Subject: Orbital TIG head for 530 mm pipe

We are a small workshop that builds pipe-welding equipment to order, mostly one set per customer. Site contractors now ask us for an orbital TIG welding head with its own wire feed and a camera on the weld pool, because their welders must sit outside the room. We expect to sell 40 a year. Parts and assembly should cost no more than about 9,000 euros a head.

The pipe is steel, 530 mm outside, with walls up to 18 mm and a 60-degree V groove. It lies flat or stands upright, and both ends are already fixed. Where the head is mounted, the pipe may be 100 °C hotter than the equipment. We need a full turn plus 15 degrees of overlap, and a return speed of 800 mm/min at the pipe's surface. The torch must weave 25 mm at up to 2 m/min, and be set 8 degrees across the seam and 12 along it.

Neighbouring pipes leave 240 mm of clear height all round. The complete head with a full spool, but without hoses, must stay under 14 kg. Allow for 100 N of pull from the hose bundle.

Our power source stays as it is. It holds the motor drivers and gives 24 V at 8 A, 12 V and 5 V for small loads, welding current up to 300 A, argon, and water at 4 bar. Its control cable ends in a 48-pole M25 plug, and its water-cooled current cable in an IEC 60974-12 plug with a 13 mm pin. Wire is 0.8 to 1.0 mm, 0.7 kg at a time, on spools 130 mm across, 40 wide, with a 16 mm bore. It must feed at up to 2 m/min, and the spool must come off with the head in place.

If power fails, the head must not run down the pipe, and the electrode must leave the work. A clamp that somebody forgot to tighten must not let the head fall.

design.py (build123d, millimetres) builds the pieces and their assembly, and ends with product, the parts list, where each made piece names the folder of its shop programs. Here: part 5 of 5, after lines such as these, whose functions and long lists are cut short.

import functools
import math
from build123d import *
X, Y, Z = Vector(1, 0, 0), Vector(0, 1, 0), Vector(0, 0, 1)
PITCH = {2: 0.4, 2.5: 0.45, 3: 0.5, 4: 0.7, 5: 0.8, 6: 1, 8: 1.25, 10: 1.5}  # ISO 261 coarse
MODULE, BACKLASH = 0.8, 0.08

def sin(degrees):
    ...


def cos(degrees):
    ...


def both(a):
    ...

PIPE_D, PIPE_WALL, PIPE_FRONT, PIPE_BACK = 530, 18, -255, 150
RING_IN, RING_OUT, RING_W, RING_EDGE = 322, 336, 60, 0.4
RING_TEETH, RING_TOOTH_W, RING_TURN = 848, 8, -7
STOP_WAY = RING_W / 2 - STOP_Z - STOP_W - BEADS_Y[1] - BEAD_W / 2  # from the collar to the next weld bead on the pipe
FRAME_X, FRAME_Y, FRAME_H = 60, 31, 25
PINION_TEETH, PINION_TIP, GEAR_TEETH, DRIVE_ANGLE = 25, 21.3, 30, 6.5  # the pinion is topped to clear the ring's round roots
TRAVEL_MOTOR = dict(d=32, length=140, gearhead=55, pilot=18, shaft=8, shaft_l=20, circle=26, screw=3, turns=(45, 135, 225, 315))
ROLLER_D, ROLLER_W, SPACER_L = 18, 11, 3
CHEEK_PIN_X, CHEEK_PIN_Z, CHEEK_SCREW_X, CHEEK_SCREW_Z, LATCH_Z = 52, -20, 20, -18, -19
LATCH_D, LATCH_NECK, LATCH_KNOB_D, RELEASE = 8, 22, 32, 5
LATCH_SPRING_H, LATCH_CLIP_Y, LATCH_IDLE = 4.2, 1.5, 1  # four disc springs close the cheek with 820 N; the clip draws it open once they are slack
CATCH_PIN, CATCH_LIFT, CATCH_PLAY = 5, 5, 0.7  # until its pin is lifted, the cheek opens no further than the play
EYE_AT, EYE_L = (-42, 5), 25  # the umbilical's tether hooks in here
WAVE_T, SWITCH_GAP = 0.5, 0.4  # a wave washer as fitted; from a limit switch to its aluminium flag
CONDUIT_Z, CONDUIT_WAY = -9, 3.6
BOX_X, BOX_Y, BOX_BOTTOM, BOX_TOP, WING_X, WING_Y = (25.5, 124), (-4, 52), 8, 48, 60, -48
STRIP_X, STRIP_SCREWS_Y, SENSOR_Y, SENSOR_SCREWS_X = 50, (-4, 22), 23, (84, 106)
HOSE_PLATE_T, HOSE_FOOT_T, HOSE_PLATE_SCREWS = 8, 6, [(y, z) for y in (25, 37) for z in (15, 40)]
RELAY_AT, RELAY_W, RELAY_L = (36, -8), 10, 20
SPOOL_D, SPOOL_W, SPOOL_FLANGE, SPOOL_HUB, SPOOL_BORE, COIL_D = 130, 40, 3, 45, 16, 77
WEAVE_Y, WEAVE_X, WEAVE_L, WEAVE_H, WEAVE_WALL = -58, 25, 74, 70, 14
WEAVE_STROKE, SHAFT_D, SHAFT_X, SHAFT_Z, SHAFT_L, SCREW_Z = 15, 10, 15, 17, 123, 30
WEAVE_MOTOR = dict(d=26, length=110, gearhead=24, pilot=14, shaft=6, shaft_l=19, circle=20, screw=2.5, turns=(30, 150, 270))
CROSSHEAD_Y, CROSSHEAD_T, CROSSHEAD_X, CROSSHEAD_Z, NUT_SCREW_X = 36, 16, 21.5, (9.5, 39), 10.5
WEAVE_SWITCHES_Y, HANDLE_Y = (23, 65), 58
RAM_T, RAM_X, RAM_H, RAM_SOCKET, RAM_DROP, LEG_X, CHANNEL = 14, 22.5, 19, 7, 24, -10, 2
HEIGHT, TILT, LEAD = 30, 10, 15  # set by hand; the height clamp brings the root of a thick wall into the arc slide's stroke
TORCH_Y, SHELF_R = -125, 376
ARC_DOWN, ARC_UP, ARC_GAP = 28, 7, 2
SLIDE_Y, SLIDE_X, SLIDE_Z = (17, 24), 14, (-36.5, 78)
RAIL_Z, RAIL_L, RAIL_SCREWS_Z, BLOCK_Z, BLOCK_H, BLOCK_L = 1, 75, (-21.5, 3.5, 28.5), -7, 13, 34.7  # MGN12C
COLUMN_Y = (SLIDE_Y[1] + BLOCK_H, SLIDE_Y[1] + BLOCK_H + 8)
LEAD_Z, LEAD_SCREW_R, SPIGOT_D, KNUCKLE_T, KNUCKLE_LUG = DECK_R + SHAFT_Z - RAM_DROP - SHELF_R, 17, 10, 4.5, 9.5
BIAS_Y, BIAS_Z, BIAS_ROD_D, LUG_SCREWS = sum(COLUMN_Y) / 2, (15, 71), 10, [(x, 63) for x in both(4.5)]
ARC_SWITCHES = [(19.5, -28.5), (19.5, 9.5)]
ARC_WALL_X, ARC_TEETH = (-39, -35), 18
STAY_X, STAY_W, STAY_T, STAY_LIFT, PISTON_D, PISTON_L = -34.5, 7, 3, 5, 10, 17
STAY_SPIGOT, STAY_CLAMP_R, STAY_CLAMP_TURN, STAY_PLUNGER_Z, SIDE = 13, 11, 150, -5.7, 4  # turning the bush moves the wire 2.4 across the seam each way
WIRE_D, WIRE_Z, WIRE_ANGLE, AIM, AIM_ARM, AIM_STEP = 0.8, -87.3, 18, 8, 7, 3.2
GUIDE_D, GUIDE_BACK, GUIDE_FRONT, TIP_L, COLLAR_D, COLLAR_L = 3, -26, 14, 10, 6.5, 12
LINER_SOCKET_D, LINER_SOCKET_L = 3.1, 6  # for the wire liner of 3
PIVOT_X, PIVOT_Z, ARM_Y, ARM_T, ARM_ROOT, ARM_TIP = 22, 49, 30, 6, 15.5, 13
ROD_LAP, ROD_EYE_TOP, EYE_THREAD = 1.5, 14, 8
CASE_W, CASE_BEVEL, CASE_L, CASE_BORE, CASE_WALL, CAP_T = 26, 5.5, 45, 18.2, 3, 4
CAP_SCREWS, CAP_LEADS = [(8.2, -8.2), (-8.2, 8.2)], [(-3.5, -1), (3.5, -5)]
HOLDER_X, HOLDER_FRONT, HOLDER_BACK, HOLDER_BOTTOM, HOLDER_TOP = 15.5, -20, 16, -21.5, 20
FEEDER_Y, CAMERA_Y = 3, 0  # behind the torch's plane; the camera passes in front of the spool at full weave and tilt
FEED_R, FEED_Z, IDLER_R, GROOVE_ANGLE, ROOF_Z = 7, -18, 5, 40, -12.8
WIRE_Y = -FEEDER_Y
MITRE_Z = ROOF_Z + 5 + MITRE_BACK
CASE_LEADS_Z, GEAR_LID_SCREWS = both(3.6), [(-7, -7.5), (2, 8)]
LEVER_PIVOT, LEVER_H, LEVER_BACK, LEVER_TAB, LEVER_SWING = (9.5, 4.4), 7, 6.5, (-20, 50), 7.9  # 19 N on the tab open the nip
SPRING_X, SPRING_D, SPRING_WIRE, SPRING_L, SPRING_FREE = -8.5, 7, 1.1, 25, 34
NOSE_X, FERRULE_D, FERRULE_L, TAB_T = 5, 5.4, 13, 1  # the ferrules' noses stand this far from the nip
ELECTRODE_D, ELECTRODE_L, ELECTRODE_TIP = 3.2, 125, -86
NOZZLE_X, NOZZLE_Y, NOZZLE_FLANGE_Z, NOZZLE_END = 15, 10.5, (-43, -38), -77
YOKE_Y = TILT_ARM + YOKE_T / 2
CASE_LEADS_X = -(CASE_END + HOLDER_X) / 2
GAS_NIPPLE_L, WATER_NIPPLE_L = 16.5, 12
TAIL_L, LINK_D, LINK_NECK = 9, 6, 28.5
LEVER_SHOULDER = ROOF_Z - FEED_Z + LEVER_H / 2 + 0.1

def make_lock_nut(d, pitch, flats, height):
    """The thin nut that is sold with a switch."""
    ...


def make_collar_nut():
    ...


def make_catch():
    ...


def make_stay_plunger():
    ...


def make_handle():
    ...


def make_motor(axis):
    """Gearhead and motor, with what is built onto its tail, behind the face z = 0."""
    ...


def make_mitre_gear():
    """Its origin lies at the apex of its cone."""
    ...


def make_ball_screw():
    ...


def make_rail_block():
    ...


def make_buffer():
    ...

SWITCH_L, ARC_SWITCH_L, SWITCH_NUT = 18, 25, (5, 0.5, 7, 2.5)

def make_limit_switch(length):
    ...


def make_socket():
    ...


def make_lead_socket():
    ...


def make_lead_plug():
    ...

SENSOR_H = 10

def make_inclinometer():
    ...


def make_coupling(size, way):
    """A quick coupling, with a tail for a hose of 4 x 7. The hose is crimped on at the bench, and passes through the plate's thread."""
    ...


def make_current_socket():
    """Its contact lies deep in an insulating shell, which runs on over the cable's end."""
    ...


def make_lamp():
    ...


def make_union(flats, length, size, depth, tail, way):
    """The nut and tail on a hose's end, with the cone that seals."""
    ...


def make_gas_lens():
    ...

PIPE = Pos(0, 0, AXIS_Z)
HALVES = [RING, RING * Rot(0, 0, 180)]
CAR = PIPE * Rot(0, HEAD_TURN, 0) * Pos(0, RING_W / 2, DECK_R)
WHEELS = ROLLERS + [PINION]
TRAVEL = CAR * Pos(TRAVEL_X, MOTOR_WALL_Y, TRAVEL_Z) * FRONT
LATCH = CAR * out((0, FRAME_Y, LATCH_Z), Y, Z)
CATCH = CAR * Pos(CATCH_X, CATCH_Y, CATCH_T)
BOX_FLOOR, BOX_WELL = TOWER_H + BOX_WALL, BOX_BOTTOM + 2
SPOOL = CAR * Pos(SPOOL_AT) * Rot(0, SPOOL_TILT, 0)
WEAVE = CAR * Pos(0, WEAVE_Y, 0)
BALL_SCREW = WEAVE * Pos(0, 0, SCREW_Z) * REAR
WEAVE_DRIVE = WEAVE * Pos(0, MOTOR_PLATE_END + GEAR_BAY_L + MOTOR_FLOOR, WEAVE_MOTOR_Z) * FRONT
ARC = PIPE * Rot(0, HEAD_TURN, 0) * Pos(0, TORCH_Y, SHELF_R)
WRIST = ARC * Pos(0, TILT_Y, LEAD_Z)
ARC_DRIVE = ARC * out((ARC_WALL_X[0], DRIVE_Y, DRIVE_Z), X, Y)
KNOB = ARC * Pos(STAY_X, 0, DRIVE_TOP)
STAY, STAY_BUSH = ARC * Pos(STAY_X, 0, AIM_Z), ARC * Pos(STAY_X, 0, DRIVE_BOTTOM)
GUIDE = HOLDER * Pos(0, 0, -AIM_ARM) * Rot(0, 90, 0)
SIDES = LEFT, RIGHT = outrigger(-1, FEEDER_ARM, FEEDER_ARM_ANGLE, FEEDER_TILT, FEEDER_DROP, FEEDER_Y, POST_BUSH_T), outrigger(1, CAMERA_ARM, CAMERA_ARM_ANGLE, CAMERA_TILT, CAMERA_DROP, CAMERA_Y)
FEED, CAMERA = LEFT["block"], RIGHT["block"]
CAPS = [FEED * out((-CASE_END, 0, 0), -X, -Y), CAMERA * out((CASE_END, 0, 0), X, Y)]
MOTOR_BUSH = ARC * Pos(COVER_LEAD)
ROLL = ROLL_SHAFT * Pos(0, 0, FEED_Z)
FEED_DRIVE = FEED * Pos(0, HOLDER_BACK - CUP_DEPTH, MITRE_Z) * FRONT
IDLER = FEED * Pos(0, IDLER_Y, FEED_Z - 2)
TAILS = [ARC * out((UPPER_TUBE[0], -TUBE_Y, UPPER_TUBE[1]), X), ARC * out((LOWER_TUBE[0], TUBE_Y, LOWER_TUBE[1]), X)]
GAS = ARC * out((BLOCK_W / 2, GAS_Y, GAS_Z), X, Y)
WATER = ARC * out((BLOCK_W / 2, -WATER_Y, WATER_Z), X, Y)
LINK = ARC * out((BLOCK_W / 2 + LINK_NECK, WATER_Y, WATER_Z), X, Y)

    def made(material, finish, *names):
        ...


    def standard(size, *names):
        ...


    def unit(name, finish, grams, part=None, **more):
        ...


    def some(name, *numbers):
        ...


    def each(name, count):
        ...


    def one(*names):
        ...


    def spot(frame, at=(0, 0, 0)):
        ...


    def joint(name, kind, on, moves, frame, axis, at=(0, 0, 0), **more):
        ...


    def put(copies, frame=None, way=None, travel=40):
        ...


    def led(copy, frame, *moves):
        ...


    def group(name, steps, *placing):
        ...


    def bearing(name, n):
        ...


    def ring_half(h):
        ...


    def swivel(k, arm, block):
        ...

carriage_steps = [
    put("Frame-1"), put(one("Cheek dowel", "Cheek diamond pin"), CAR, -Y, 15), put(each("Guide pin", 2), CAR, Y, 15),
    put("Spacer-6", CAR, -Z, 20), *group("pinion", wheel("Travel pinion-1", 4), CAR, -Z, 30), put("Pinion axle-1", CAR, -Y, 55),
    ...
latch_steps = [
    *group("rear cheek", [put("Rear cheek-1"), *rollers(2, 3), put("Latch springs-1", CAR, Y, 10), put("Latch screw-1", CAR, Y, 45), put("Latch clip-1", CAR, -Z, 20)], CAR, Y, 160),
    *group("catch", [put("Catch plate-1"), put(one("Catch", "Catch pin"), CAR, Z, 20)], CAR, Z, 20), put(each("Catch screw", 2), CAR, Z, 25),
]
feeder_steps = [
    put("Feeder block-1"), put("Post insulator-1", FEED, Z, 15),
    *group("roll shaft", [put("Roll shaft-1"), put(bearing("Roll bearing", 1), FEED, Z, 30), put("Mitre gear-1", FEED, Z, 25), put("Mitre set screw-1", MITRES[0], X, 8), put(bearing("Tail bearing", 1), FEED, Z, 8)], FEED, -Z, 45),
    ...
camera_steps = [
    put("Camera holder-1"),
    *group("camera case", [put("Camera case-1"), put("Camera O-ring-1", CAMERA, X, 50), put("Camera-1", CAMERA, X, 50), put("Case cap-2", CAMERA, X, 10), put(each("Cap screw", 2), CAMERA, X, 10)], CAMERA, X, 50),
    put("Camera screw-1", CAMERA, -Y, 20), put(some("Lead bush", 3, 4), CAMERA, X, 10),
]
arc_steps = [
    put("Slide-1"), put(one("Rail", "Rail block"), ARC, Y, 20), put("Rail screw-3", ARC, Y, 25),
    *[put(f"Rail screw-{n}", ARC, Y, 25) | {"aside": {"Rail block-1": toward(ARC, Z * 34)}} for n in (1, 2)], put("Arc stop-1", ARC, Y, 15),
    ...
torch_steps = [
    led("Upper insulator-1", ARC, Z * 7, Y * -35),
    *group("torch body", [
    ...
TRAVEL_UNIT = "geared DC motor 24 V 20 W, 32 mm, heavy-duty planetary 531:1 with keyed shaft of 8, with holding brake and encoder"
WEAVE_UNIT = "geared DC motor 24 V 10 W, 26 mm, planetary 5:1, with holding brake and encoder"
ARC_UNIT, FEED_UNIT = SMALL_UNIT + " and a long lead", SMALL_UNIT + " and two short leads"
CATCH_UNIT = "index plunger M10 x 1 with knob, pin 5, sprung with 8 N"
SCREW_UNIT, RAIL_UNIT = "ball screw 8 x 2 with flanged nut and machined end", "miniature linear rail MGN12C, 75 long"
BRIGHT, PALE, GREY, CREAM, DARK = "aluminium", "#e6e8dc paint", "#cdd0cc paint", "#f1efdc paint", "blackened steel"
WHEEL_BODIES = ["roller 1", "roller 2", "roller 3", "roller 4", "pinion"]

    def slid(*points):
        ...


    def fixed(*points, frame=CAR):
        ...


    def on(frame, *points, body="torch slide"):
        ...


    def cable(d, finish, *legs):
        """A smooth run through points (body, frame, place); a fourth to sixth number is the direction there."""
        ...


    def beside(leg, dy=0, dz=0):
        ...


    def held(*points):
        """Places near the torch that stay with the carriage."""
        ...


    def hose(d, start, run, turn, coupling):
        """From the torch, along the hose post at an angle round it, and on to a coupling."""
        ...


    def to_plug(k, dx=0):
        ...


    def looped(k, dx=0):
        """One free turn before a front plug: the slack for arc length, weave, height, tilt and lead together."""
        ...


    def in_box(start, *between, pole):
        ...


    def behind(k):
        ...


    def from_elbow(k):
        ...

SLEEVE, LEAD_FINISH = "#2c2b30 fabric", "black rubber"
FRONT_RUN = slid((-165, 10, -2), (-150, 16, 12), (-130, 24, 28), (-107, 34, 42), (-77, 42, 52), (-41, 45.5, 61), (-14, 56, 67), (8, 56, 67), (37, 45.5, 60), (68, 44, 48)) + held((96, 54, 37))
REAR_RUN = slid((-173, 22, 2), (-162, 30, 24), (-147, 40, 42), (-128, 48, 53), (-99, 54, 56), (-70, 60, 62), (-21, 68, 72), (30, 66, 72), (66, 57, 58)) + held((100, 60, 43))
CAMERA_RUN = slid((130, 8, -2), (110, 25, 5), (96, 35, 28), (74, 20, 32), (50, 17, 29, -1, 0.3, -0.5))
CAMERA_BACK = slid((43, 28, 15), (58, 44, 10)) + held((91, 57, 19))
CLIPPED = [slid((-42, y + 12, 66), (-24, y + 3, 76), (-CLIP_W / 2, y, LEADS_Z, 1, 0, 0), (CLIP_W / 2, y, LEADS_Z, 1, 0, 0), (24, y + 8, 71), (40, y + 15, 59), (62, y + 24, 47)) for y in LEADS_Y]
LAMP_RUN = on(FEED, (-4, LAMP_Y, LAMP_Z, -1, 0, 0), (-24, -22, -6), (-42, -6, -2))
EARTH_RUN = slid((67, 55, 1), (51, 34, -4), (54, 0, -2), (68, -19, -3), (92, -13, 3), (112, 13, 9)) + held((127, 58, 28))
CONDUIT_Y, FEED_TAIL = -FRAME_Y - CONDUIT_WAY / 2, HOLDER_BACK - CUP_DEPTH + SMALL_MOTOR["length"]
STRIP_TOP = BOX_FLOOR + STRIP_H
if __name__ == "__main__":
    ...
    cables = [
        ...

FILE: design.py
        # Feed motor and its Hall sensors: from its tail to the plug in the case, and from there each in a sleeve over the top bracket.
        *[cable(3, LEAD_FINISH, on(FEED, (3, FEED_TAIL, MITRE_Z + z, 0, 1, 0), (-9, FEED_TAIL + 12, MITRE_Z / 2 + z), (CASE_LEADS_X - 2, FEED_TAIL, z, 0, -1, 0), (CASE_LEADS_X, CASE_W / 2 + 2, z, 0, -1, 0), (CASE_LEADS_X, 6.5, z, 0, -1, 0))) for z in CASE_LEADS_Z],
        cable(3, LEAD_FINISH, from_elbow(0), slid((-174, 4, -2), (-166, 13, 8)), FRONT_RUN[2:], looped(1, -1.6)),
        cable(3, LEAD_FINISH, from_elbow(1), REAR_RUN, looped(1, 1.6)),
        cable(16, SLEEVE, slid((-177, 7, -26)), FRONT_RUN),
        cable(12, SLEEVE, slid((-181, 16, -22)), REAR_RUN),
        # Camera: supply and video signal, in a sleeve that turns in before the spool, goes back with the hoses and under the camera's arm.
        *[cable(3, LEAD_FINISH, on(CAPS[1], (-y, z, 0, 0, 0, 1), *[(-y, z + 11 - 11 * cos(a), CAP_T + 1 + 11 * sin(a), 0, sin(a), cos(a)) for a in (0, 45, 90)]), beside(CAMERA_RUN, dy), beside(CAMERA_BACK, dy, dy), looped(3, -dy)) for (y, z), dy in zip(CAP_LEADS, (1.6, -1.6))],
        cable(13, SLEEVE, slid((130, CAMERA_Y, -40), (133, CAMERA_Y + 1, -21)), CAMERA_RUN),
        # Travel and weave: motor, brake and encoder.
        cable(5, LEAD_FINISH, fixed((-6, 0, -TRAVEL_MOTOR["length"], 0, 0, -1), frame=TRAVEL), fixed((51, 183, 19), (64, 162, 34, 0, -1, 0)), to_plug(5)),
        cable(5, LEAD_FINISH, fixed((0, 0, -WEAVE_MOTOR["length"], 0, 0, -1), frame=WEAVE_DRIVE), fixed((20, 188, 46), (40, 166.5, 37, 0, -1, 0)), to_plug(4)),
        # Arc motor with its Hall sensors, and the lamp's twin lead, through the clip on top.
        cable(4, LEAD_FINISH, on(MOTOR_BUSH, (0, 0, -3, 0, 0, 1), (0, 0, 2, 0, 0, 1)), slid((-86, 24, 33), (-82, 34, 47), (-64, 42, 56)), CLIPPED[0], looped(0, 1.5)),
        *[cable(1.5, "grey rubber", *[beside(leg, dz=dz) for leg in (LAMP_RUN, FRONT_RUN[:4], CLIPPED[1], looped(0, -1.5))]) for dz in both(0.75)],
        # The four limit switches.
        *[cable(2, LEAD_FINISH, on(ARC, (x, SLIDE_Y[1] + SWITCH_GAP + ARC_SWITCH_L, z, 0, 1, 0), (x + 14, 62, z + 4), body="column"), held((66, 63, 14 + z / 5)), looped(2, dx)) for (x, z), dx in zip(ARC_SWITCHES, both(1.1))],
        *[cable(2, LEAD_FINISH, fixed((CROSSHEAD_X + SWITCH_GAP + SWITCH_L, y, SCREW_Z, 1, 0, 0.3), frame=WEAVE), fixed(*run)) for y, run in zip(WEAVE_SWITCHES_Y, (
            [(50, -26, 35), (49, -8, 37), (STRIP_X - 2.5, 0.25, STRIP_TOP, 0, 0.4, -1)], [(47, 10, 36), (STRIP_X + 2.5, 17.75, STRIP_TOP, 0.2, 0.4, -1)],
        ))],
        *[cable(3, LEAD_FINISH, in_box(behind(k), *run, pole=pole)) for k, (run, pole) in enumerate((
            ([], (3, 6)), ([], (-4, 6)), ([], (5, -1)), ([], (-5, -1)), ([(54, 20, 41), (80, 15, 31)], (2, 1)), ([(68, 24, 34), (83, 21, 30)], (6.5, 2)),
        ))],
        cable(4, LEAD_FINISH, in_box(fixed((STRIP_X + 2.5, 7.75, STRIP_TOP, 0.6, 0, 1)), (64, 10, 37), (86, 16, 29), pole=(-2, 2))),
        cable(2, LEAD_FINISH, in_box(fixed((97, SENSOR_Y, BOX_WELL + SENSOR_H, 0, 0.6, 1)), pole=(0, -4))),
        # The brake relay's coil and contacts.
        cable(2, LEAD_FINISH, fixed((*RELAY_AT, BOX_FLOOR + RELAY_W, 0.2, 0, 1), (44, -4, 41, 1, 0.5, 0), (STRIP_X + 2.5, 0.25, STRIP_TOP, 0.2, 0, -1))),
        # The earth lead of the torch slide.
        hose(3, on(RIGHT["rod"], (0, ROD_LAP + ARM_T + 3, 0.3, 0, 1, 0)), EARTH_RUN, 285, fixed((BOX_X[1] + HOSE_FOOT_T + 2, HOSE_PLATE_SCREWS[1][0] - 3.5, HOSE_PLATE_SCREWS[1][1], 0, 1, 0))) | {"finish": "#c8cc2a rubber"},
        # Filler wire: from the plastic spool into its insulating conduit, in a wide loop to the feeder, through the liner and out of the guide's tip.
        cable(WIRE_D, "copper", on(SPOOL, (-5, COIL_D / 2, 25), body="carriage"), fixed((125, -29, -13), (98, CONDUIT_Y, CONDUIT_Z, -1, 0, 0))),
        cable(3, LEAD_FINISH, fixed((98, CONDUIT_Y, CONDUIT_Z, -1, 0, 0), (-90, CONDUIT_Y, CONDUIT_Z, -1, 0, 0)), held((-222, 120, -20, -1, -0.05, 0)), slid((-282, 60, -20, 0, -1, 0), (-224, 0, -26, 1, 0, -0.14)), on(FEED, (-HOLDER_X - 18, WIRE_Y, FEED_Z, 1, 0, 0), (-HOLDER_X - 2, WIRE_Y, FEED_Z, 1, 0, 0))),
        cable(3, "stainless steel", on(FEED, (HOLDER_X + TAB_T + 2, WIRE_Y, FEED_Z, 1, 0, 0), (HOLDER_X + FERRULE_L, WIRE_Y, FEED_Z, 1, 0, 0)), on(GUIDE, (0, 0, GUIDE_BACK - LINER_SOCKET_L, 0, 0, 1), (0, 0, GUIDE_BACK, 0, 0, 1), body="guide")),
        cable(WIRE_D, "copper", on(GUIDE, (0, 0, GUIDE_FRONT), (0, 0, GUIDE_FRONT + TIP_L + 19), body="guide")),
    ]

    product = {
        "name": "Orbital TIG pipe welding head",
        "yearly": 40,
        "pieces": {
            **made("aluminium 6061-T6", BRIGHT, "Ring half", "Collar half"),
            **made("aluminium 7075-T6", BRIGHT, "Gear sector", "Crossbar", "Feeder arm", "Camera arm"),
            **made("aluminium 6061-T6", PALE, "Frame", "Front cheek", "Rear cheek", "Conduit bracket", "Weave housing", "Motor plate", "Gear cover", "Slide", "Knob", "Knob plate", "Spindle washer"),
            **made("aluminium 6061-T6", GREY, "Drive housing", "Junction box", "Box lid"),
            **made("aluminium 6061-T6", "#b9c3cb paint", "Feeder case", "Gear lid", "Camera case", "Case cap"),
            **made("aluminium 6061-T6", "#9aa09c paint", "Lamp holder"),
            **made("aluminium 6061-T6", "#202020 paint", "Spool arm", "Spindle"),
            **made("aluminium 6061-T6", BRIGHT, "Joint lug", "Roller guard", "Crosshead", "Ram", "Yoke", "Knuckle", "Column", "Stay bush", "Top plate", "Ribbed collar"),
            **made("aluminium 6061-T6", BRIGHT, "Catch plate", "Hose plate", "Hose post", "Spring lug", "Motor cup"),
            **made("free-cutting steel 11SMnPb30", DARK, "Foot sleeve", "Spacer", "Axle spacer", "Screw spacer", "Eccentric bush", "Stub axle"),
            **made("alloy steel 42CrMo4", DARK, "Foot pin", "Roller", "Roller axle", "Pinion axle", "Travel pinion", "Travel gear", "Drive gear", "Arc pinion", "Rack", "Pressure lever", "Roll shaft"),  # from bar tempered to 30 HRC
            **made("alloy steel 42CrMo4", "blued steel", "Stay"),
            **made("tool steel O1", "steel", "Feed roll"),
            **made("hardened shaft steel", "steel", "Weave shaft"),
            **made("spring steel", "steel", "Pressure spring", "Bias spring"),
            **made("stainless steel 303", "stainless steel", "Latch screw", "Swivel rod", "Rod eye", "Post eye", "Post", "Feeder post", "Guide holder", "Guide tip", "Guide collar", "Outlet ferrule", "Inlet ferrule", "Spring rod"),
            **made("stainless steel 303", "stainless steel", "Cheek diamond pin", "Weave diamond pin"),
            **made("stainless steel 304", "stainless steel", "Guide tube", "Lead elbow"),
            **made("brass C360", "brass", "Torch body", "Clamp wheel", "Gas nipple", "Water nipple", "Water plug", "Hose tail", "Link nipple", "Lift screw", "Pressure screw"),
            **made("brass C260", "brass", "Ferrule tab"),
            **made("copper", "copper", "Nozzle", "Upper tube", "Lower tube", "Collet body", "Torch core"),
            **made("phenolic laminate", "#b98350 plastic", "Upper insulator", "Lower insulator"),
            **made("phenolic laminate", "#9c4a1c plastic", "Back cap"),
            **made("phenolic laminate", "#e9dfc4 plastic", "Post insulator"),
            **made("aluminium 6061-T6", CREAM, "Feeder block", "Camera holder", "Spool nut", "Keyed washer"),
            **made("aluminium 6061-T6", "#e2eedb paint", "End cover"),
            **made("acetal (POM)", "#f1efdc plastic", "Lead clip"),
            **made("felt", "grey felt", "Brake felt"),
            **standard("ISO4762 M2x8", "Cap screw"),
            **standard("ISO4762 M2x16", "Case screw"),
            **standard("ISO4762 M2.5x6", "Cover screw"),
            **standard("ISO4762 M2.5x10", "Strip screw", "Weave motor screw"),
            **standard("ISO4762 M3x8", "Travel motor screw", "Cup screw", "Bracket screw"),
            **standard("ISO4762 M3x10", "Ball nut screw", "Rack screw", "Rail screw", "Rod screw", "Spring lug screw"),
            **standard("ISO4762 M4x5", "Post screw"),
            **standard("ISO4762 M4x10", "Guard screw", "Box screw"),
            **standard("ISO4762 M4x12", "Hose plate screw", "Crossbar screw"),
            **standard("ISO4762 M4x20", "Catch screw"),
            **standard("ISO4762 M4x25", "Spool arm screw", "Weave foot screw"),
            **standard("ISO4762 M4x55", "Weave tie screw"),
            **standard("ISO4762 M5x12", "Arm screw"),
            **standard("ISO4762 M5x20", "Cheek screw", "Height screw"),
            **standard("ISO4762 M5x40", "Lug screw"),
            **standard("ISO4762 M6x20", "Tilt screw"),
            **standard("ISO4762 M8x65", "Collar screw"),
            **standard("ISO4017 M5x12", "Lead screw bolt"),
            **standard("ISO7380 M3x6", "Aim screw"),
            **standard("ISO7380 M3x8", "Lid screw", "Housing screw", "Block screw", "Stay bush screw"),
            **standard("ISO10642 M2x8", "Arc motor screw", "Feed motor screw"),
            **standard("ISO10642 M2.5x6", "Knob plate screw"),
            **standard("ISO10642 M2.5x8", "Top plate screw", "Clip screw", "Lamp screw"),
            **standard("ISO10642 M2.5x12", "Gear lid screw"),
            **standard("ISO10642 M3x8", "Sensor screw"),
            **standard("ISO10642 M3x12", "Sector screw"),
            **standard("ISO10642 M5x16", "Yoke screw"),
            **standard("ISO4026 M2.5x3", "Mitre set screw"),
            **standard("ISO4026 M2.5x4", "Knob set screw"),
            **standard("ISO4026 M2.5x5", "Roll set screw"),
            **standard("ISO4026 M3x4", "Pinion set screw"),
            **standard("ISO4026 M4x4", "Gear set screw", "Key set screw"),
            **standard("ISO4026 M4x5", "Eye set screw"),
            **standard("ISO4026 M4x6", "Shaft set screw"),
            **standard("ISO4026 M4x12", "Conduit screw"),
            **standard("ISO2338 2x6", "Core pin"),
            **standard("ISO2338 3x8", "Idler pin"),
            **standard("ISO2338 4x8", "Spring pin"),
            **standard("ISO2338 4x16", "Weave stop"),
            **standard("ISO2338 4x24", "Weave dowel"),
            **standard("ISO2338 5x14", "Ring dowel"),
            **standard("ISO2338 5x18", "Arc stop"),
            **standard("ISO2338 6x18", "Cheek dowel"),
            **standard("ISO2338 6x24", "Guide pin"),
            **standard("ISO2338 6x32", "Hinge pin"),
            **standard("ISO4035 M5", "Screw lock nut"),
            **standard("ISO4035 M6", "Tether nut"),
            **standard("ISO4035 M8x1", "Eye nut"),
            **standard("ISO7040 M5", "Axle nut"),
            **standard("ISO7089 M5", "Axle washer", "Lead washer", "Height washer", "Arm washer"),
            **standard("ISO7089 M6", "Tilt washer"),
            **standard("ISO7089 M8", "Collar washer"),
            **standard("DIN6799 6", "Latch clip"),
            **standard("DIN137 M3", "Aim washer"),
            **standard("BEARING 695", "Wheel bearing inner", "Wheel bearing outer"),
            **standard("BEARING 696", *[f"{name} bearing {ring}" for name in ("Screw", "Gear", "Roll") for ring in ("inner", "outer")]),
            **standard("BEARING 683", "Tail bearing inner", "Tail bearing outer"),
            **standard("BEARING 623", "Idler inner", "Idler outer"),
            "Foot nut": {"bought": "ISO4035 M5x0.5", "finish": DARK},
            "Spindle screw": {"bought": "ISO4762 M5x12", "finish": DARK},
            "Foot screw": {"bought": "ISO10642 M3x10", "finish": DARK},
            **{name: {"bought": size, "material": "rubber FKM", "finish": "black rubber"} for name, size in (("O-ring", "ORING 8x2.5"), ("Cap O-ring", "ORING 5x1.5"), ("Camera O-ring", "ORING 15x1.5"))},
            "Pipe": {"bought": "steel pipe 530 x 18, the work", "material": "mild steel S235", "finish": "#a39a78 paint", "inside": "#1c1812 paint", "prop": True},
            "Swing bolt": unit("swing bolt DIN 444 M6 x 55", "stainless steel", 17, threads=[{"male": True, "d": 6, "pitch": 1, "from": (0, 0, -55), "to": (0, 0, -36)}]),
            "Tether eye": unit("eye bolt DIN 444 M6 x 25", "stainless steel", 10, threads=[{"male": True, "d": 6, "pitch": 1, "from": (0, 0, -EYE_L), "to": (0, 0, 16 - EYE_L)}]),
            "Camera screw": unit("slotted pan screw ISO 1580 M4 x 12", "stainless steel", 2, threads=[{"male": True, "d": 4, "pitch": 0.7, "from": (0, 0, -12), "to": (0, 0, 0)}]),
            "Lever screw": unit("shoulder screw 4 x 8.8, M3", "stainless steel", 1.5, threads=[{"male": True, "d": 3, "pitch": 0.5, "from": (0, 0, -LEVER_SHOULDER - 4.5), "to": (0, 0, -LEVER_SHOULDER)}]),
            "Guide set screw": unit("set screw M2.5 x 3 with brass pad", "stainless steel", 0.1, threads=[{"male": True, "d": 2.5, "pitch": 0.45, "from": (0, 0, -3), "to": (0, 0, 0)}]),
            "Ring nut": unit("collar nut DIN 6331 M6", DARK, 6, make_collar_nut()),
            "Foot springs": unit("stack of six disc springs DIN 2093 A 10, 170 N as fitted", DARK, 1.3, material="spring steel"),
            "Latch springs": unit("stack of four disc springs DIN 2093 A 16, 820 N as fitted", DARK, 4, material="spring steel"),
            "Axle shim": unit("shim ring DIN 988 5 x 10 x 0.3", "steel", 0.14),
            "Collar spring": unit("compression spring 18 x 37, wire 4, 190 N/mm, 1470 N as fitted", "steel", 30, material="spring steel"),
            "Catch": unit(CATCH_UNIT, "stainless steel", 9, make_catch()),
            "Catch pin": unit(CATCH_UNIT, "black plastic", 8),
            "Stay plunger": unit("spring plunger M5 x 12 with ball, 14 N", "stainless steel", 1.2, make_stay_plunger()),
            "Handle": unit("T-handle 66 with stud M8", "black plastic", 24, make_handle(), material="PA6-GF30"),

            "Mitre gear": unit("mitre gear, module 0.8, 16 teeth, bore 4, hardened", "steel", 3.5, make_mitre_gear()),
            "Travel motor": unit(TRAVEL_UNIT, "#202020 paint", 440, make_motor("travel")),
            "Travel motor shaft": unit(TRAVEL_UNIT, "steel", 12),
            "Weave motor": unit(WEAVE_UNIT, "#202020 paint", 230, make_motor("weave")),
            "Weave motor shaft": unit(WEAVE_UNIT, "steel", 6),
            "Arc motor": unit(ARC_UNIT, "#202020 paint", 85, make_motor("small")),
            "Arc motor shaft": unit(ARC_UNIT, "steel", 2.5),
            "Feed motor": unit(FEED_UNIT, "#202020 paint", 85, make_motor("small")),
            "Feed motor shaft": unit(FEED_UNIT, "steel", 2.5),
            "Ball screw": unit(SCREW_UNIT, "steel", 29, make_ball_screw()),
            "Ball nut": unit(SCREW_UNIT, "steel", 22),
            "Rail": unit(RAIL_UNIT, "steel", 45),
            "Rail block": unit(RAIL_UNIT, "steel", 34, make_rail_block()),
            "Arc buffer": unit("cellular polyurethane buffer 10 x 15 with steel cap and stud M4, 25 N/mm, 0.45 J in 6", "black rubber", 2, make_buffer()),
            "Brake relay": unit("sealed relay 24 V with two break contacts of 2 A, with lead", "black plastic", 5),
            "Shaft bush": unit("dry plain bush 10 x 12 x 10, PTFE-lined bronze", "bronze", 3, material="phosphor bronze"),
            "Wiper": unit("rod wiper 10 x 16 x 3", "black rubber", 1, material="rubber NBR"),
            "Limit switch": unit("inductive switch M5 x 0.5 x 18, 24 V, range 1.5 on steel and 0.6 on aluminium, with lead", "stainless steel", 3, make_limit_switch(SWITCH_L)),
            "Arc switch": unit("inductive switch M5 x 0.5 x 25, 24 V, range 1.5 on steel and 0.6 on aluminium, with lead", "stainless steel", 4, make_limit_switch(ARC_SWITCH_L)),
            "Switch nut": unit("sensor lock nut M5 x 0.5, 7 across flats", "stainless steel", 0.5, make_lock_nut(*SWITCH_NUT)),
            "Lead bush": unit("cable bush for a lead of 3 in a hole of 5", "black rubber", 0.1, material="silicone"),
            "Elbow boot": unit("cable boot for a lead of 3 on a tube of 5", "black rubber", 0.1, material="silicone"),
            "Motor bush": unit("cable bush for a lead of 4 in a hole of 6", "black rubber", 0.1, material="silicone"),
            "Lead socket": unit("keyed panel socket M12, 12 poles, 30 V 2 A, thread M14 x 1", "nickel", 10, make_lead_socket()),
            "Lead plug": unit("keyed cable plug M12, 12 poles, 30 V 2 A, with cable grip", "black plastic", 14, make_lead_plug()),
            "Feed plug": unit("keyed plug and socket, 8 poles at 1.5, 30 V 2 A", "white plastic", 0.7, material="PA6 V0"),
            "Inclinometer": unit("inclination sensor, 360 degrees, 5 V, with lead", "black plastic", 8, make_inclinometer()),
            "Socket": unit("keyed circular panel socket M25, 48 poles, 60 V 3 A", "nickel", 42, make_socket()),
            "Terminal strip": unit("spring terminal block, 2 x 8 poles at 2.5, 60 V 4 A", "#2f7d4a plastic", 6, material="PA6 V0"),
            "Coupling": unit("quick coupling for gas, size 3, M10 x 1, with barbed tail for a hose of 4", "brass", 28, make_coupling(10, 3), material="brass CW617N"),
            "Water coupling": unit("quick coupling for water, size 5, M12 x 1, with barbed tail for a hose of 4", "brass", 40, make_coupling(12, 4), material="brass CW617N"),
            "Current socket": unit("insulated, shrouded panel socket to IEC 60974-12 for a water-cooled cable of 300 A, M20 x 1.5", "black plastic", 55, make_current_socket()),
            "Spool": unit("wire spool 130 x 40, bore 16", "#3c3c40 plastic", 75, material="PS"),
            "Wire coil": unit("coppered filler wire 0.8, wound", "copper", 700, material="mild steel S235"),
            "Filler wire": unit("coppered filler wire 0.8", "copper", 0.2, material="mild steel S235"),
            "Camera": unit("weld-pool camera module 12 V 1 W, 18 mm, with arc filter", "#202020 paint", 25),
            "Lamp": unit("LED seam lamp 24 V 1 W, M8 x 1", "#f2f2f0 paint", 5, make_lamp()),
            "Gas union": unit("gas hose end with union nut M6 x 0.75", "brass", 4, make_union(8, 6.5, 6, 5, 5.5, 2.5), material="brass CW617N"),
            "Water union": unit("water-cooled hose end with union nut M8 x 0.75, 300 A", "brass", 8, make_union(10, 10, 8, 5.5, 8, 3), material="brass CW617N"),
            "Hose clip": unit("worm-drive hose clip 16 to 22", "stainless steel", 9, material="stainless steel 304"),
            "Collet": unit("slit TIG collet for 3.2", "copper", 4, material="copper"),
            "Knob washer": unit("wave spring 4.3 x 9, 15 N as fitted", "stainless steel", 0.1),
            "Gas lens": unit("screw-on gas lens screen 12.8, M9 x 0.5", "stainless steel", 1, make_gas_lens(), material="stainless steel 304"),
            "Nozzle liner": unit("alumina insulating sleeve 16 x 13 x 24", "#f0e4e0 paint", 6, material="alumina ceramic"),
            "Guide sleeve": unit("alumina insulating tube 4.8 x 3.2 x 18", "#ecebdf paint", 0.7, material="alumina ceramic"),
            "Braze ring": unit("silver brazing wire of 1, ISO 17672 Ag 156, one turn", "nickel", 0.3, material="silver brazing alloy"),
            "Crimp ferrule": unit("crimp ferrule for a hose of 4 x 7", "brass", 0.9, material="brass C260"),
            "Electrode": unit("tungsten electrode 3.2 x 125", "#8a8378 paint", 19, material="tungsten"),
            "Cable tie": unit("cable tie 2.5 wide", "black plastic", 0.4, material="PA6"),
            "White cable tie": unit("cable tie 2.5 wide, natural", "white plastic", 0.4, material="PA6"),
        },
        "bodies": {
            "ring": one("Ring half"),
            "work": one("Pipe"),
            "stop collar": [c for name in ("Collar half", "Collar spring", "Collar washer", "Collar screw") for c in each(name, 2)],
            "carriage": [
                *one("Frame", "Front cheek", "Pinion axle", "Stub axle", "Gear bearing inner", "Travel motor", "Roller guard", "Guard screw", "Conduit bracket", "Bracket screw", "Catch plate", "Catch", "Handle"),
                *one("Junction box", "Box lid", "Terminal strip", "Brake relay", "Inclinometer", "Socket", "Hose plate", "Hose post", "Coupling", "Water coupling", "Current socket"),
                *one("Spool arm", "Spindle", "Spindle washer", "Spindle screw", "Keyed washer", "Spool nut", "Weave housing", "Motor plate", "Gear cover", "Weave motor", "Conduit screw", "Tether eye", "Tether nut"),
                *one("Cheek dowel", "Cheek diamond pin", "Weave dowel", "Weave diamond pin"),
                *[c for name in ("Guide pin", "Cheek screw", "Roller axle", "Axle washer", "Axle nut", "Axle spacer", "Axle shim", "Catch screw", "Strip screw", "Sensor screw") for c in each(name, 2)],
                *[c for name in ("Spool arm screw", "Brake felt", "Wiper", "Screw bearing outer", "Limit switch", "Switch nut") for c in each(name, 2)],
                *[c for name in ("Travel motor screw", "Weave foot screw", "Weave tie screw", "Shaft bush", "Lid screw", "Hose plate screw") for c in each(name, 4)],
                *each("Box screw", 3), *some("Crimp ferrule", 4, 5), *each("Weave motor screw", 3), *each("Lead socket", 6), *each("Lead plug", 6), *some("Wheel bearing inner", 1, 2, 3, 4, 9, 10), *some("Spacer", 1, 2, 5, 6),
            ],
            "rear cheek": ["Rear cheek-1", *[c for name in ("Roller axle", "Spacer", "Axle spacer", "Axle shim", "Axle nut") for c in some(name, 3, 4)], *some("Wheel bearing inner", 5, 6, 7, 8), *each("Eccentric bush", 2)],
            "latch": one("Latch screw", "Latch springs", "Latch clip"),
            "catch": one("Catch pin"),
            **{body: [f"Roller-{k + 1}" if k < 4 else "Travel pinion-1", *some("Wheel bearing outer", 2 * k + 1, 2 * k + 2)] for k, body in enumerate(WHEEL_BODIES)},
            "travel rotor": one("Travel motor shaft", "Travel gear", "Key set screw", "Gear bearing outer"),
            "spool": one("Spool", "Wire coil"),
            "weave screw": [*one("Ball screw", "Screw spacer", "Screw lock nut", "Drive gear", "Gear set screw"), *each("Screw bearing inner", 2)],
            "weave rotor": ["Weave motor shaft-1", "Drive gear-2", "Gear set screw-2"],
            "weave ram": [*one("Crosshead", "Weave stop", "Ball nut", "Ram"), *[c for name in ("Weave shaft", "Shaft set screw", "Ball nut screw", "Yoke screw") for c in each(name, 2)]],
            "yoke": ["Yoke-1", *each("Height washer", 2), *each("Height screw", 2)],
            "knuckle": one("Knuckle", "Tilt washer", "Tilt screw"),
            "column": [*one("Column", "Arc buffer", "Rack", "Rail block", "Spring rod", "Bias spring"), *each("Lead washer", 2), *each("Lead screw bolt", 2), *each("Rack screw", 2), *each("Block screw", 4), *each("Arc switch", 2), *some("Switch nut", 3, 4)],
            "torch slide": [
                *one("Slide", "Rail", "Spring lug", "Drive housing", "Arc motor", "End cover", "Motor bush", "Knob plate", "Knob washer", "Stay bush screw", "Top plate", "Lead clip", "Clip screw", "Crossbar", "Feeder arm", "Camera arm"),
                *one("Feeder block", "Feeder case", "Feed plug", "Gear lid", "Motor cup", "Feed motor", "Roll bearing outer", "Tail bearing outer", "Lever screw", "Pressure spring", "Pressure screw", "Ferrule tab", "Outlet ferrule", "Inlet ferrule"),
                *one("Arc stop", "Post", "Feeder post", "Post insulator", "Lamp holder", "Lamp", "Camera holder", "Camera case", "Camera O-ring", "Camera", "Camera screw", "Cable tie", "White cable tie"),
                *one("Torch body", "Torch core", "Gas nipple", "Gas union", "Water nipple", "Water union", "Link nipple", "Upper insulator", "Lower insulator", "Ribbed collar", "Nozzle", "Nozzle liner", "Upper tube", "Lower tube", "Hose clip"),
                *one("Braze ring", "Core pin", "Collet body", "Gas lens", "Collet", "Electrode", "O-ring", "Clamp wheel", "Cap O-ring", "Back cap"),
                *[c for name in ("Spring lug screw", "Arc motor screw", "Cover screw", "Knob plate screw", "Top plate screw", "Crossbar screw", "Arm washer", "Arm screw", "Swivel rod", "Rod screw", "Rod eye", "Eye set screw") for c in each(name, 2)],
                *[c for name in ("Eye nut", "Post eye", "Post screw", "Feed motor screw", "Cup screw", "Gear lid screw", "Lamp screw", "Case cap", "Case screw", "Cap screw", "Lead elbow", "Elbow boot", "Water plug", "Hose tail") for c in each(name, 2)],
                *each("Rail screw", 3), *each("Crimp ferrule", 3), *each("Housing screw", 4), *each("Lead bush", 4),
            ],
            "arc rotor": ["Arc motor shaft-1", "Arc pinion-1", "Pinion set screw-1"],
            "knob": one("Knob", "Lift screw", "Knob set screw"),
            "stay bush": one("Stay bush", "Stay plunger"),
            "stay": one("Stay", "Aim washer", "Aim screw"),
            "guide": one("Guide holder", "Guide set screw", "Guide tube", "Guide sleeve", "Guide tip", "Guide collar"),
            "feed roll": one("Roll shaft", "Roll bearing inner", "Tail bearing inner", "Mitre gear", "Mitre set screw", "Feed roll", "Roll set screw"),
            "feed rotor": ["Feed motor shaft-1", "Mitre gear-2", "Mitre set screw-2"],
            "wire": one("Filler wire"),
            "lever": one("Pressure lever", "Idler inner", "Idler pin", "Spring pin"),
            "idler": one("Idler outer"),
        },
        "joins": [
            *[[f"Ring dowel-{n}", f"Ring half-{(n + 1) // 2}", "press"] for n in range(1, 5)],
            *[[f"Hinge pin-{n}", f"Joint lug-{2 * n - 1}", "press"] for n in (1, 2)],
            *[[pin, "Frame-1", "press"] for pin in one("Cheek dowel", "Cheek diamond pin") + each("Guide pin", 2)],
            *[[f"Wheel bearing outer-{n}", f"Roller-{(n + 1) // 2}" if n < 9 else "Travel pinion-1", "press"] for n in range(1, 11)],
            *[[copy, "Weave housing-1", "press"] for copy in each("Shaft bush", 2) + each("Wiper", 2) + one("Weave dowel", "Weave diamond pin")],
            *[[copy, "Motor plate-1", "press"] for copy in some("Shaft bush", 3, 4) + each("Screw bearing outer", 2)],
            ["Arc stop-1", "Slide-1", "press"],
            *[[elbow, "Case cap-1", "glue"] for elbow in each("Lead elbow", 2)],
            ["Weave stop-1", "Crosshead-1", "press"],
            *[[f"Elbow boot-{n}", f"Lead elbow-{n}", "press"] for n in (1, 2)],
            *[[bush, wall, "press"] for bush, wall in zip(each("Lead bush", 4), ("Feeder case-1", "Feeder case-1", "Case cap-2", "Case cap-2"))],
            ["Motor bush-1", "End cover-1", "press"],
            ["Stub axle-1", "Frame-1", "press"],
            ["Gear bearing outer-1", "Travel gear-1", "press"],
            ["Roll bearing outer-1", "Feeder block-1", "press"],
            *[[ring, seat, "glue"] for ring, seat in zip(bearing("Tail bearing", 1), one("Roll shaft", "Feeder block"))],  # with retaining compound, so that it carries no thrust
            ["Inlet ferrule-1", "Feeder block-1", "press"],
            ["Spring pin-1", "Pressure lever-1", "press"],
            ["Idler pin-1", "Pressure lever-1", "press"],
            ["Feed plug-1", "Feeder block-1", "glue"],  # on its adhesive pad
            ["Brake relay-1", "Junction box-1", "glue"],  # on its adhesive pad
            ["Guide sleeve-1", "Guide tube-1", "glue"],  # with ceramic cement
            ["Lamp-1", "Lamp holder-1", "glue"],  # low-strength threadlocker on its M8 x 1
            *[["Post insulator-1", copy, "glue"] for copy in one("Feeder block", "Feeder post")],  # epoxy in both threads, so that a push on the lever can't unscrew the feeder
            ["Wire coil-1", "Spool-1", "linked"],
            ["White cable tie-1", "Feeder arm-1", "linked"],
            ["Cable tie-1", "Camera arm-1", "linked"],
            ["Hose clip-1", "Nozzle-1", "clamp"],
            ["Nozzle-1", "Lower insulator-1", "clamp"],
            ["Latch clip-1", "Latch screw-1", "snap"],
            *[[f"Crimp ferrule-{n}", tail, "crimp"] for n, tail in enumerate(("Hose tail-1", "Hose tail-2", "Link nipple-1", "Coupling-1", "Water coupling-1"), 1)],
            ["Collet-1", "Electrode-1", "clamp"],
            *[[copy, "Torch body-1", "solder"] for copy in one("Torch core", "Core pin", "Water plug", "Gas nipple", "Water nipple", "Link nipple")],
            ["Braze ring-1", "Torch core-1", "solder"],
            *[[copy, "Nozzle-1", "solder"] for copy in ("Water plug-2", "Upper tube-1", "Lower tube-1")],
            ["Hose tail-1", "Upper tube-1", "solder"],
            ["Hose tail-2", "Lower tube-1", "solder"],
        ],
        "joints": [
            joint("travel", "hinge", "ring", "carriage", PIPE, Y, (0, RING_W / 2, 0), range=[-190, 190]),
            joint("work", "slide", "ring", "work", PIPE, -Y, range=[0, PIPE_BACK + 10], comes_out=True, holds_by=one("Foot pin", "Pipe")),
            joint("stop collar", "slide", "work", "stop collar", PIPE, -Y, range=[0, STOP_WAY], holds_by=one("Collar half", "Pipe")),  # it slides only while its screws are slack
            joint("catch", "slide", "carriage", "catch", CATCH, Z, range=[0, CATCH_LIFT], holds_by="hand"),  # it springs back when it is let go
            joint("latch", "screw", "carriage", "latch", LATCH, Z, pitch=1, range=[0, 360 * (RELEASE + LATCH_IDLE)], after={"catch": CATCH_LIFT}, holds_by=one("Latch springs", "Rear cheek")),
            joint("release", "slide", "carriage", "rear cheek", CAR, Y, (0, FRAME_Y, CHEEK_PIN_Z), range=[0, RELEASE]),
            *[joint(body, "hinge", "rear cheek" if k in (2, 3) else "carriage", body, WHEELS[k], Z, (0, 0, ROLLER_W / 2)) for k, body in enumerate(WHEEL_BODIES)],
            joint("travel rotor", "hinge", "carriage", "travel rotor", TRAVEL, Z),
            joint("spool", "hinge", "carriage", "spool", SPOOL, Z, (0, 0, SPOOL_W / 2), holds_by=["Brake felt-2", "Spool-1"]),
            joint("weave", "slide", "carriage", "weave ram", WEAVE, Y, (0, CROSSHEAD_Y, SHAFT_Z), range=both(WEAVE_STROKE)),
            joint("weave screw", "hinge", "carriage", "weave screw", BALL_SCREW, Z, (0, 0, WEAVE_L + WEAVE_WALL / 2)),
            joint("weave rotor", "hinge", "carriage", "weave rotor", WEAVE_DRIVE, Z),
            # Height, tilt and lead don't move in use: their screws are slackened to set them, and drawn tight again.
            joint("height", "slide", "weave ram", "yoke", WRIST, Z, (LEG_X, YOKE_Y, 0), range=[-HEIGHT, 0], after={"arc length": ARC_UP}, holds_by=one("Yoke", "Ram")),
            joint("tilt", "hinge", "yoke", "knuckle", WRIST, X, range=both(TILT), holds_by=["Knuckle-1", "Yoke-1"]),
            joint("lead", "hinge", "knuckle", "column", ARC, Y, (0, COLUMN_Y[1], LEAD_Z), range=both(LEAD), holds_by=["Column-1", "Knuckle-1"]),
            # The arc is struck by touching the work; the stroke goes on below the pipe's face, into the groove of the joint.
            joint("arc length", "slide", "column", "torch slide", ARC, Z, (0, SLIDE_Y[1] + 4, BLOCK_Z), range=[-ARC_DOWN, ARC_UP]),
            joint("arc rotor", "hinge", "torch slide", "arc rotor", ARC_DRIVE, Z),
            joint("knob", "hinge", "torch slide", "knob", KNOB, Z, range=both(360 * STAY_LIFT / PITCH[4]), holds_by=["Knob washer-1", "Lift screw-1"]),
            joint("wire side", "hinge", "torch slide", "stay bush", STAY_BUSH, Z, range=both(SIDE), holds_by=one("Stay bush", "Drive housing")),
            joint("wire height", "slide", "stay bush", "stay", KNOB, Z, range=both(STAY_LIFT)),
            joint("wire aim", "hinge", "stay", "guide", STAY, Y, range=both(AIM), holds_by=["Guide holder-1", "Stay-1"]),
            joint("wire feed", "hinge", "torch slide", "feed roll", ROLL, Z),
            joint("feed rotor", "hinge", "torch slide", "feed rotor", FEED_DRIVE, Z),
            joint("wire", "slide", "torch slide", "wire", FEED, X, (0, WIRE_Y, FEED_Z), range=[-55, 65], comes_out=True),
            joint("pressure", "hinge", "torch slide", "lever", FEED, -Z, (*LEVER_PIVOT, FEED_Z), range=[0, LEVER_SWING]),
            joint("idler", "hinge", "lever", "idler", IDLER, Z, (0, 0, 2)),
        ],
        "stops": [
            {"joint": "weave", "at": -WEAVE_STROKE, "between": one("Weave stop", "Weave housing")},
            {"joint": "weave", "at": WEAVE_STROKE, "between": one("Ram", "Weave housing")},
            *[{"joint": "height", "at": at, "between": [screw, "Ram-1"]} for at, screw in zip((-HEIGHT, 0), each("Height screw", 2))],
            {"joint": "arc length", "at": -ARC_DOWN, "between": one("Crossbar", "Column")},
            {"joint": "arc length", "at": ARC_UP, "between": one("Arc stop", "Arc buffer")},
            *[{"joint": "tilt", "at": at, "between": one("Knuckle", "Yoke")} for at in both(TILT)],
            *[{"joint": "lead", "at": at, "between": one("Lead screw bolt", "Knuckle")} for at in both(LEAD)],
            *[{"joint": "wire side", "at": at, "between": one("Stay bush", "Stay bush screw")} for at in both(SIDE)],
            *[{"joint": "wire aim", "at": at, "between": one("Guide holder", "Stay")} for at in both(AIM)],
            {"joint": "release", "at": 0, "between": one("Rear cheek", "Frame")},
            {"joint": "release", "at": RELEASE, "between": one("Rear cheek", "Catch plate")},
            {"joint": "stop collar", "at": STOP_WAY, "between": one("Collar half", "Pipe")},
        ],
        "followers": [{"joint": "release", "between": one("Rear cheek", "Latch clip"), "pushed": True}],
        "couples": [
            {"follows": "pinion", "drive": "travel", "ratio": -RING_TEETH / PINION_TEETH, "between": ["Travel pinion-1", "Gear sector-3"], "planet": True},
            {"follows": "travel rotor", "drive": "pinion", "ratio": -PINION_TEETH / GEAR_TEETH, "between": one("Travel gear", "Travel pinion")},
            {"follows": "weave screw", "drive": "weave", "ratio": -180, "between": one("Ball screw", "Ball nut"), "unit": True},
            {"follows": "weave rotor", "drive": "weave screw", "ratio": 1, "between": some("Drive gear", 2, 1)},
            {"follows": "arc rotor", "drive": "arc length", "ratio": -math.degrees(2 / MODULE / ARC_TEETH), "between": one("Arc pinion", "Rack")},
            {"follows": "feed rotor", "drive": "wire feed", "ratio": -1, "between": some("Mitre gear", 2, 1)},
            {"follows": "wire", "drive": "wire feed", "between": one("Filler wire", "Feed roll"), "friction": True},
            {"follows": "wire height", "drive": "knob", "ratio": -PITCH[4] / 360, "between": one("Stay", "Lift screw")},
        ],
        "springs": [
            {"copy": "Pressure spring-1", "from": ["lever", spot(FEED, (SPRING_X, LEVER_BACK, FEED_Z))], "to": ["torch slide", spot(FEED, (SPRING_X, LEVER_BACK + SPRING_L, FEED_Z))]},
            {"copy": "Bias spring-1", "from": ["column", spot(ARC, (0, BIAS_Y, BIAS_Z[0]))], "to": ["torch slide", spot(ARC, (0, BIAS_Y, BIAS_Z[1]))]},
        ],
        "drives": [
            {"joint": "travel", "by": one("Travel motor", "Travel motor shaft"), "rated": 81, "peak": 120, "speed": 3.2, "brake": True},
            {"joint": "weave", "by": one("Weave motor", "Weave motor shaft"), "rated": 80, "peak": 160, "speed": 40, "brake": True},
            {"joint": "arc length", "by": one("Arc motor", "Arc motor shaft"), "rated": 60, "peak": 100, "speed": 40},
            {"joint": "wire feed", "by": one("Feed motor", "Feed motor shaft"), "rated": 0.28, "peak": 0.4, "speed": 350},
        ],
        "tools": [{"on": "Electrode-1", "at": spot(ARC, (0, 0, ELECTRODE_TIP)), "payload_kg": 0.5}],  # the hoses that hang on the torch
        "cables": cables,
        # Set screws, motor screws and the ball screw's nut go in with medium threadlocker.
        # Each diamond pin is pressed in with its lands square to the line from its dowel.
        "order": [
            put("Pipe-1"), *[put(f"Collar half-{h + 1}", HALVES[h], Y, 350) for h in (0, 1)],
            *[put(f"{name}-{h + 1}", HALVES[h], Y, 70) for h in (0, 1) for name in ("Collar spring", "Collar washer", "Collar screw")],
            *ring_half(0), *ring_half(1), *[led(f"Ring nut-{h + 1}", HALVES[h], Y * -11.3, X * -25) for h in (0, 1)],
            *group("carriage", carriage_steps, CAR, -Y, 220),
            *latch_steps,
            put("Brake felt-1", SPOOL, Z, 55), put("Spool-1", SPOOL, Z, 55), {"put": ["Wire coil-1"], "in_place": "wound"}, put("Brake felt-2", SPOOL, Z, 15), put("Keyed washer-1", SPOOL, Z, 15), put("Spool nut-1", SPOOL, Z, 15),
            *group("torch slide", [*arc_steps, *torch_steps, *swivel(0, "Feeder arm-1", feeder_steps), *swivel(1, "Camera arm-1", camera_steps)])[:1],
            led("@torch slide", CAR, X * 5, Y * -160),
            put("Tilt washer-1", CAR, -X, 20), put("Tilt screw-1", CAR, -X, 30), *[led(f"Lead plug-{n}", CAR, Y * -8, Z * 80) for n in (3, 4, 1, 2)], put(some("Lead plug", 5, 6), CAR, Y, 10),
            {"put": one("Cable tie", "White cable tie"), "in_place": "tied"},
        ],
        "show": [
            {"move": {"arc length": PIPE_D / 2 + ARC_GAP - SHELF_R - ELECTRODE_TIP}, "seconds": 0.8},
            *[{"move": {"travel": -5 * k, "weave": 10 * (-1) ** k, "wire feed": -35 * k, "spool": 6 * k}, "seconds": 0.5, "steady": True} for k in range(1, 7)],
            {"move": {"arc length": 0, "weave": 0}, "seconds": 0.7},
            {"move": {"travel": 125}, "seconds": 2.5},
            {"move": {"travel": 0}, "seconds": 2},
        ],
        "stands": False,
        "mounted": each("Foot pin", 24),
        "spec": {"grams": 13300, "volts": 24, "flows": [
            {"of": "water", "bar": 4, "in": spot(WATER, (0, 0, WATER_NIPPLE_L + 11)), "out": spot(LINK, (0, 0, TAIL_L - 1)), "bore": 2},
            {"of": "water", "bar": 4, "in": spot(TAILS[0], (0, 0, TAIL_L - 1)), "out": spot(TAILS[1], (0, 0, TAIL_L - 1)), "bore": 2},
            {"of": "argon", "bar": 0.1, "in": spot(GAS, (0, 0, GAS_NIPPLE_L + 8)), "out": spot(ARC, (3, 0, NOZZLE_END + 1))},
        ]},
    }
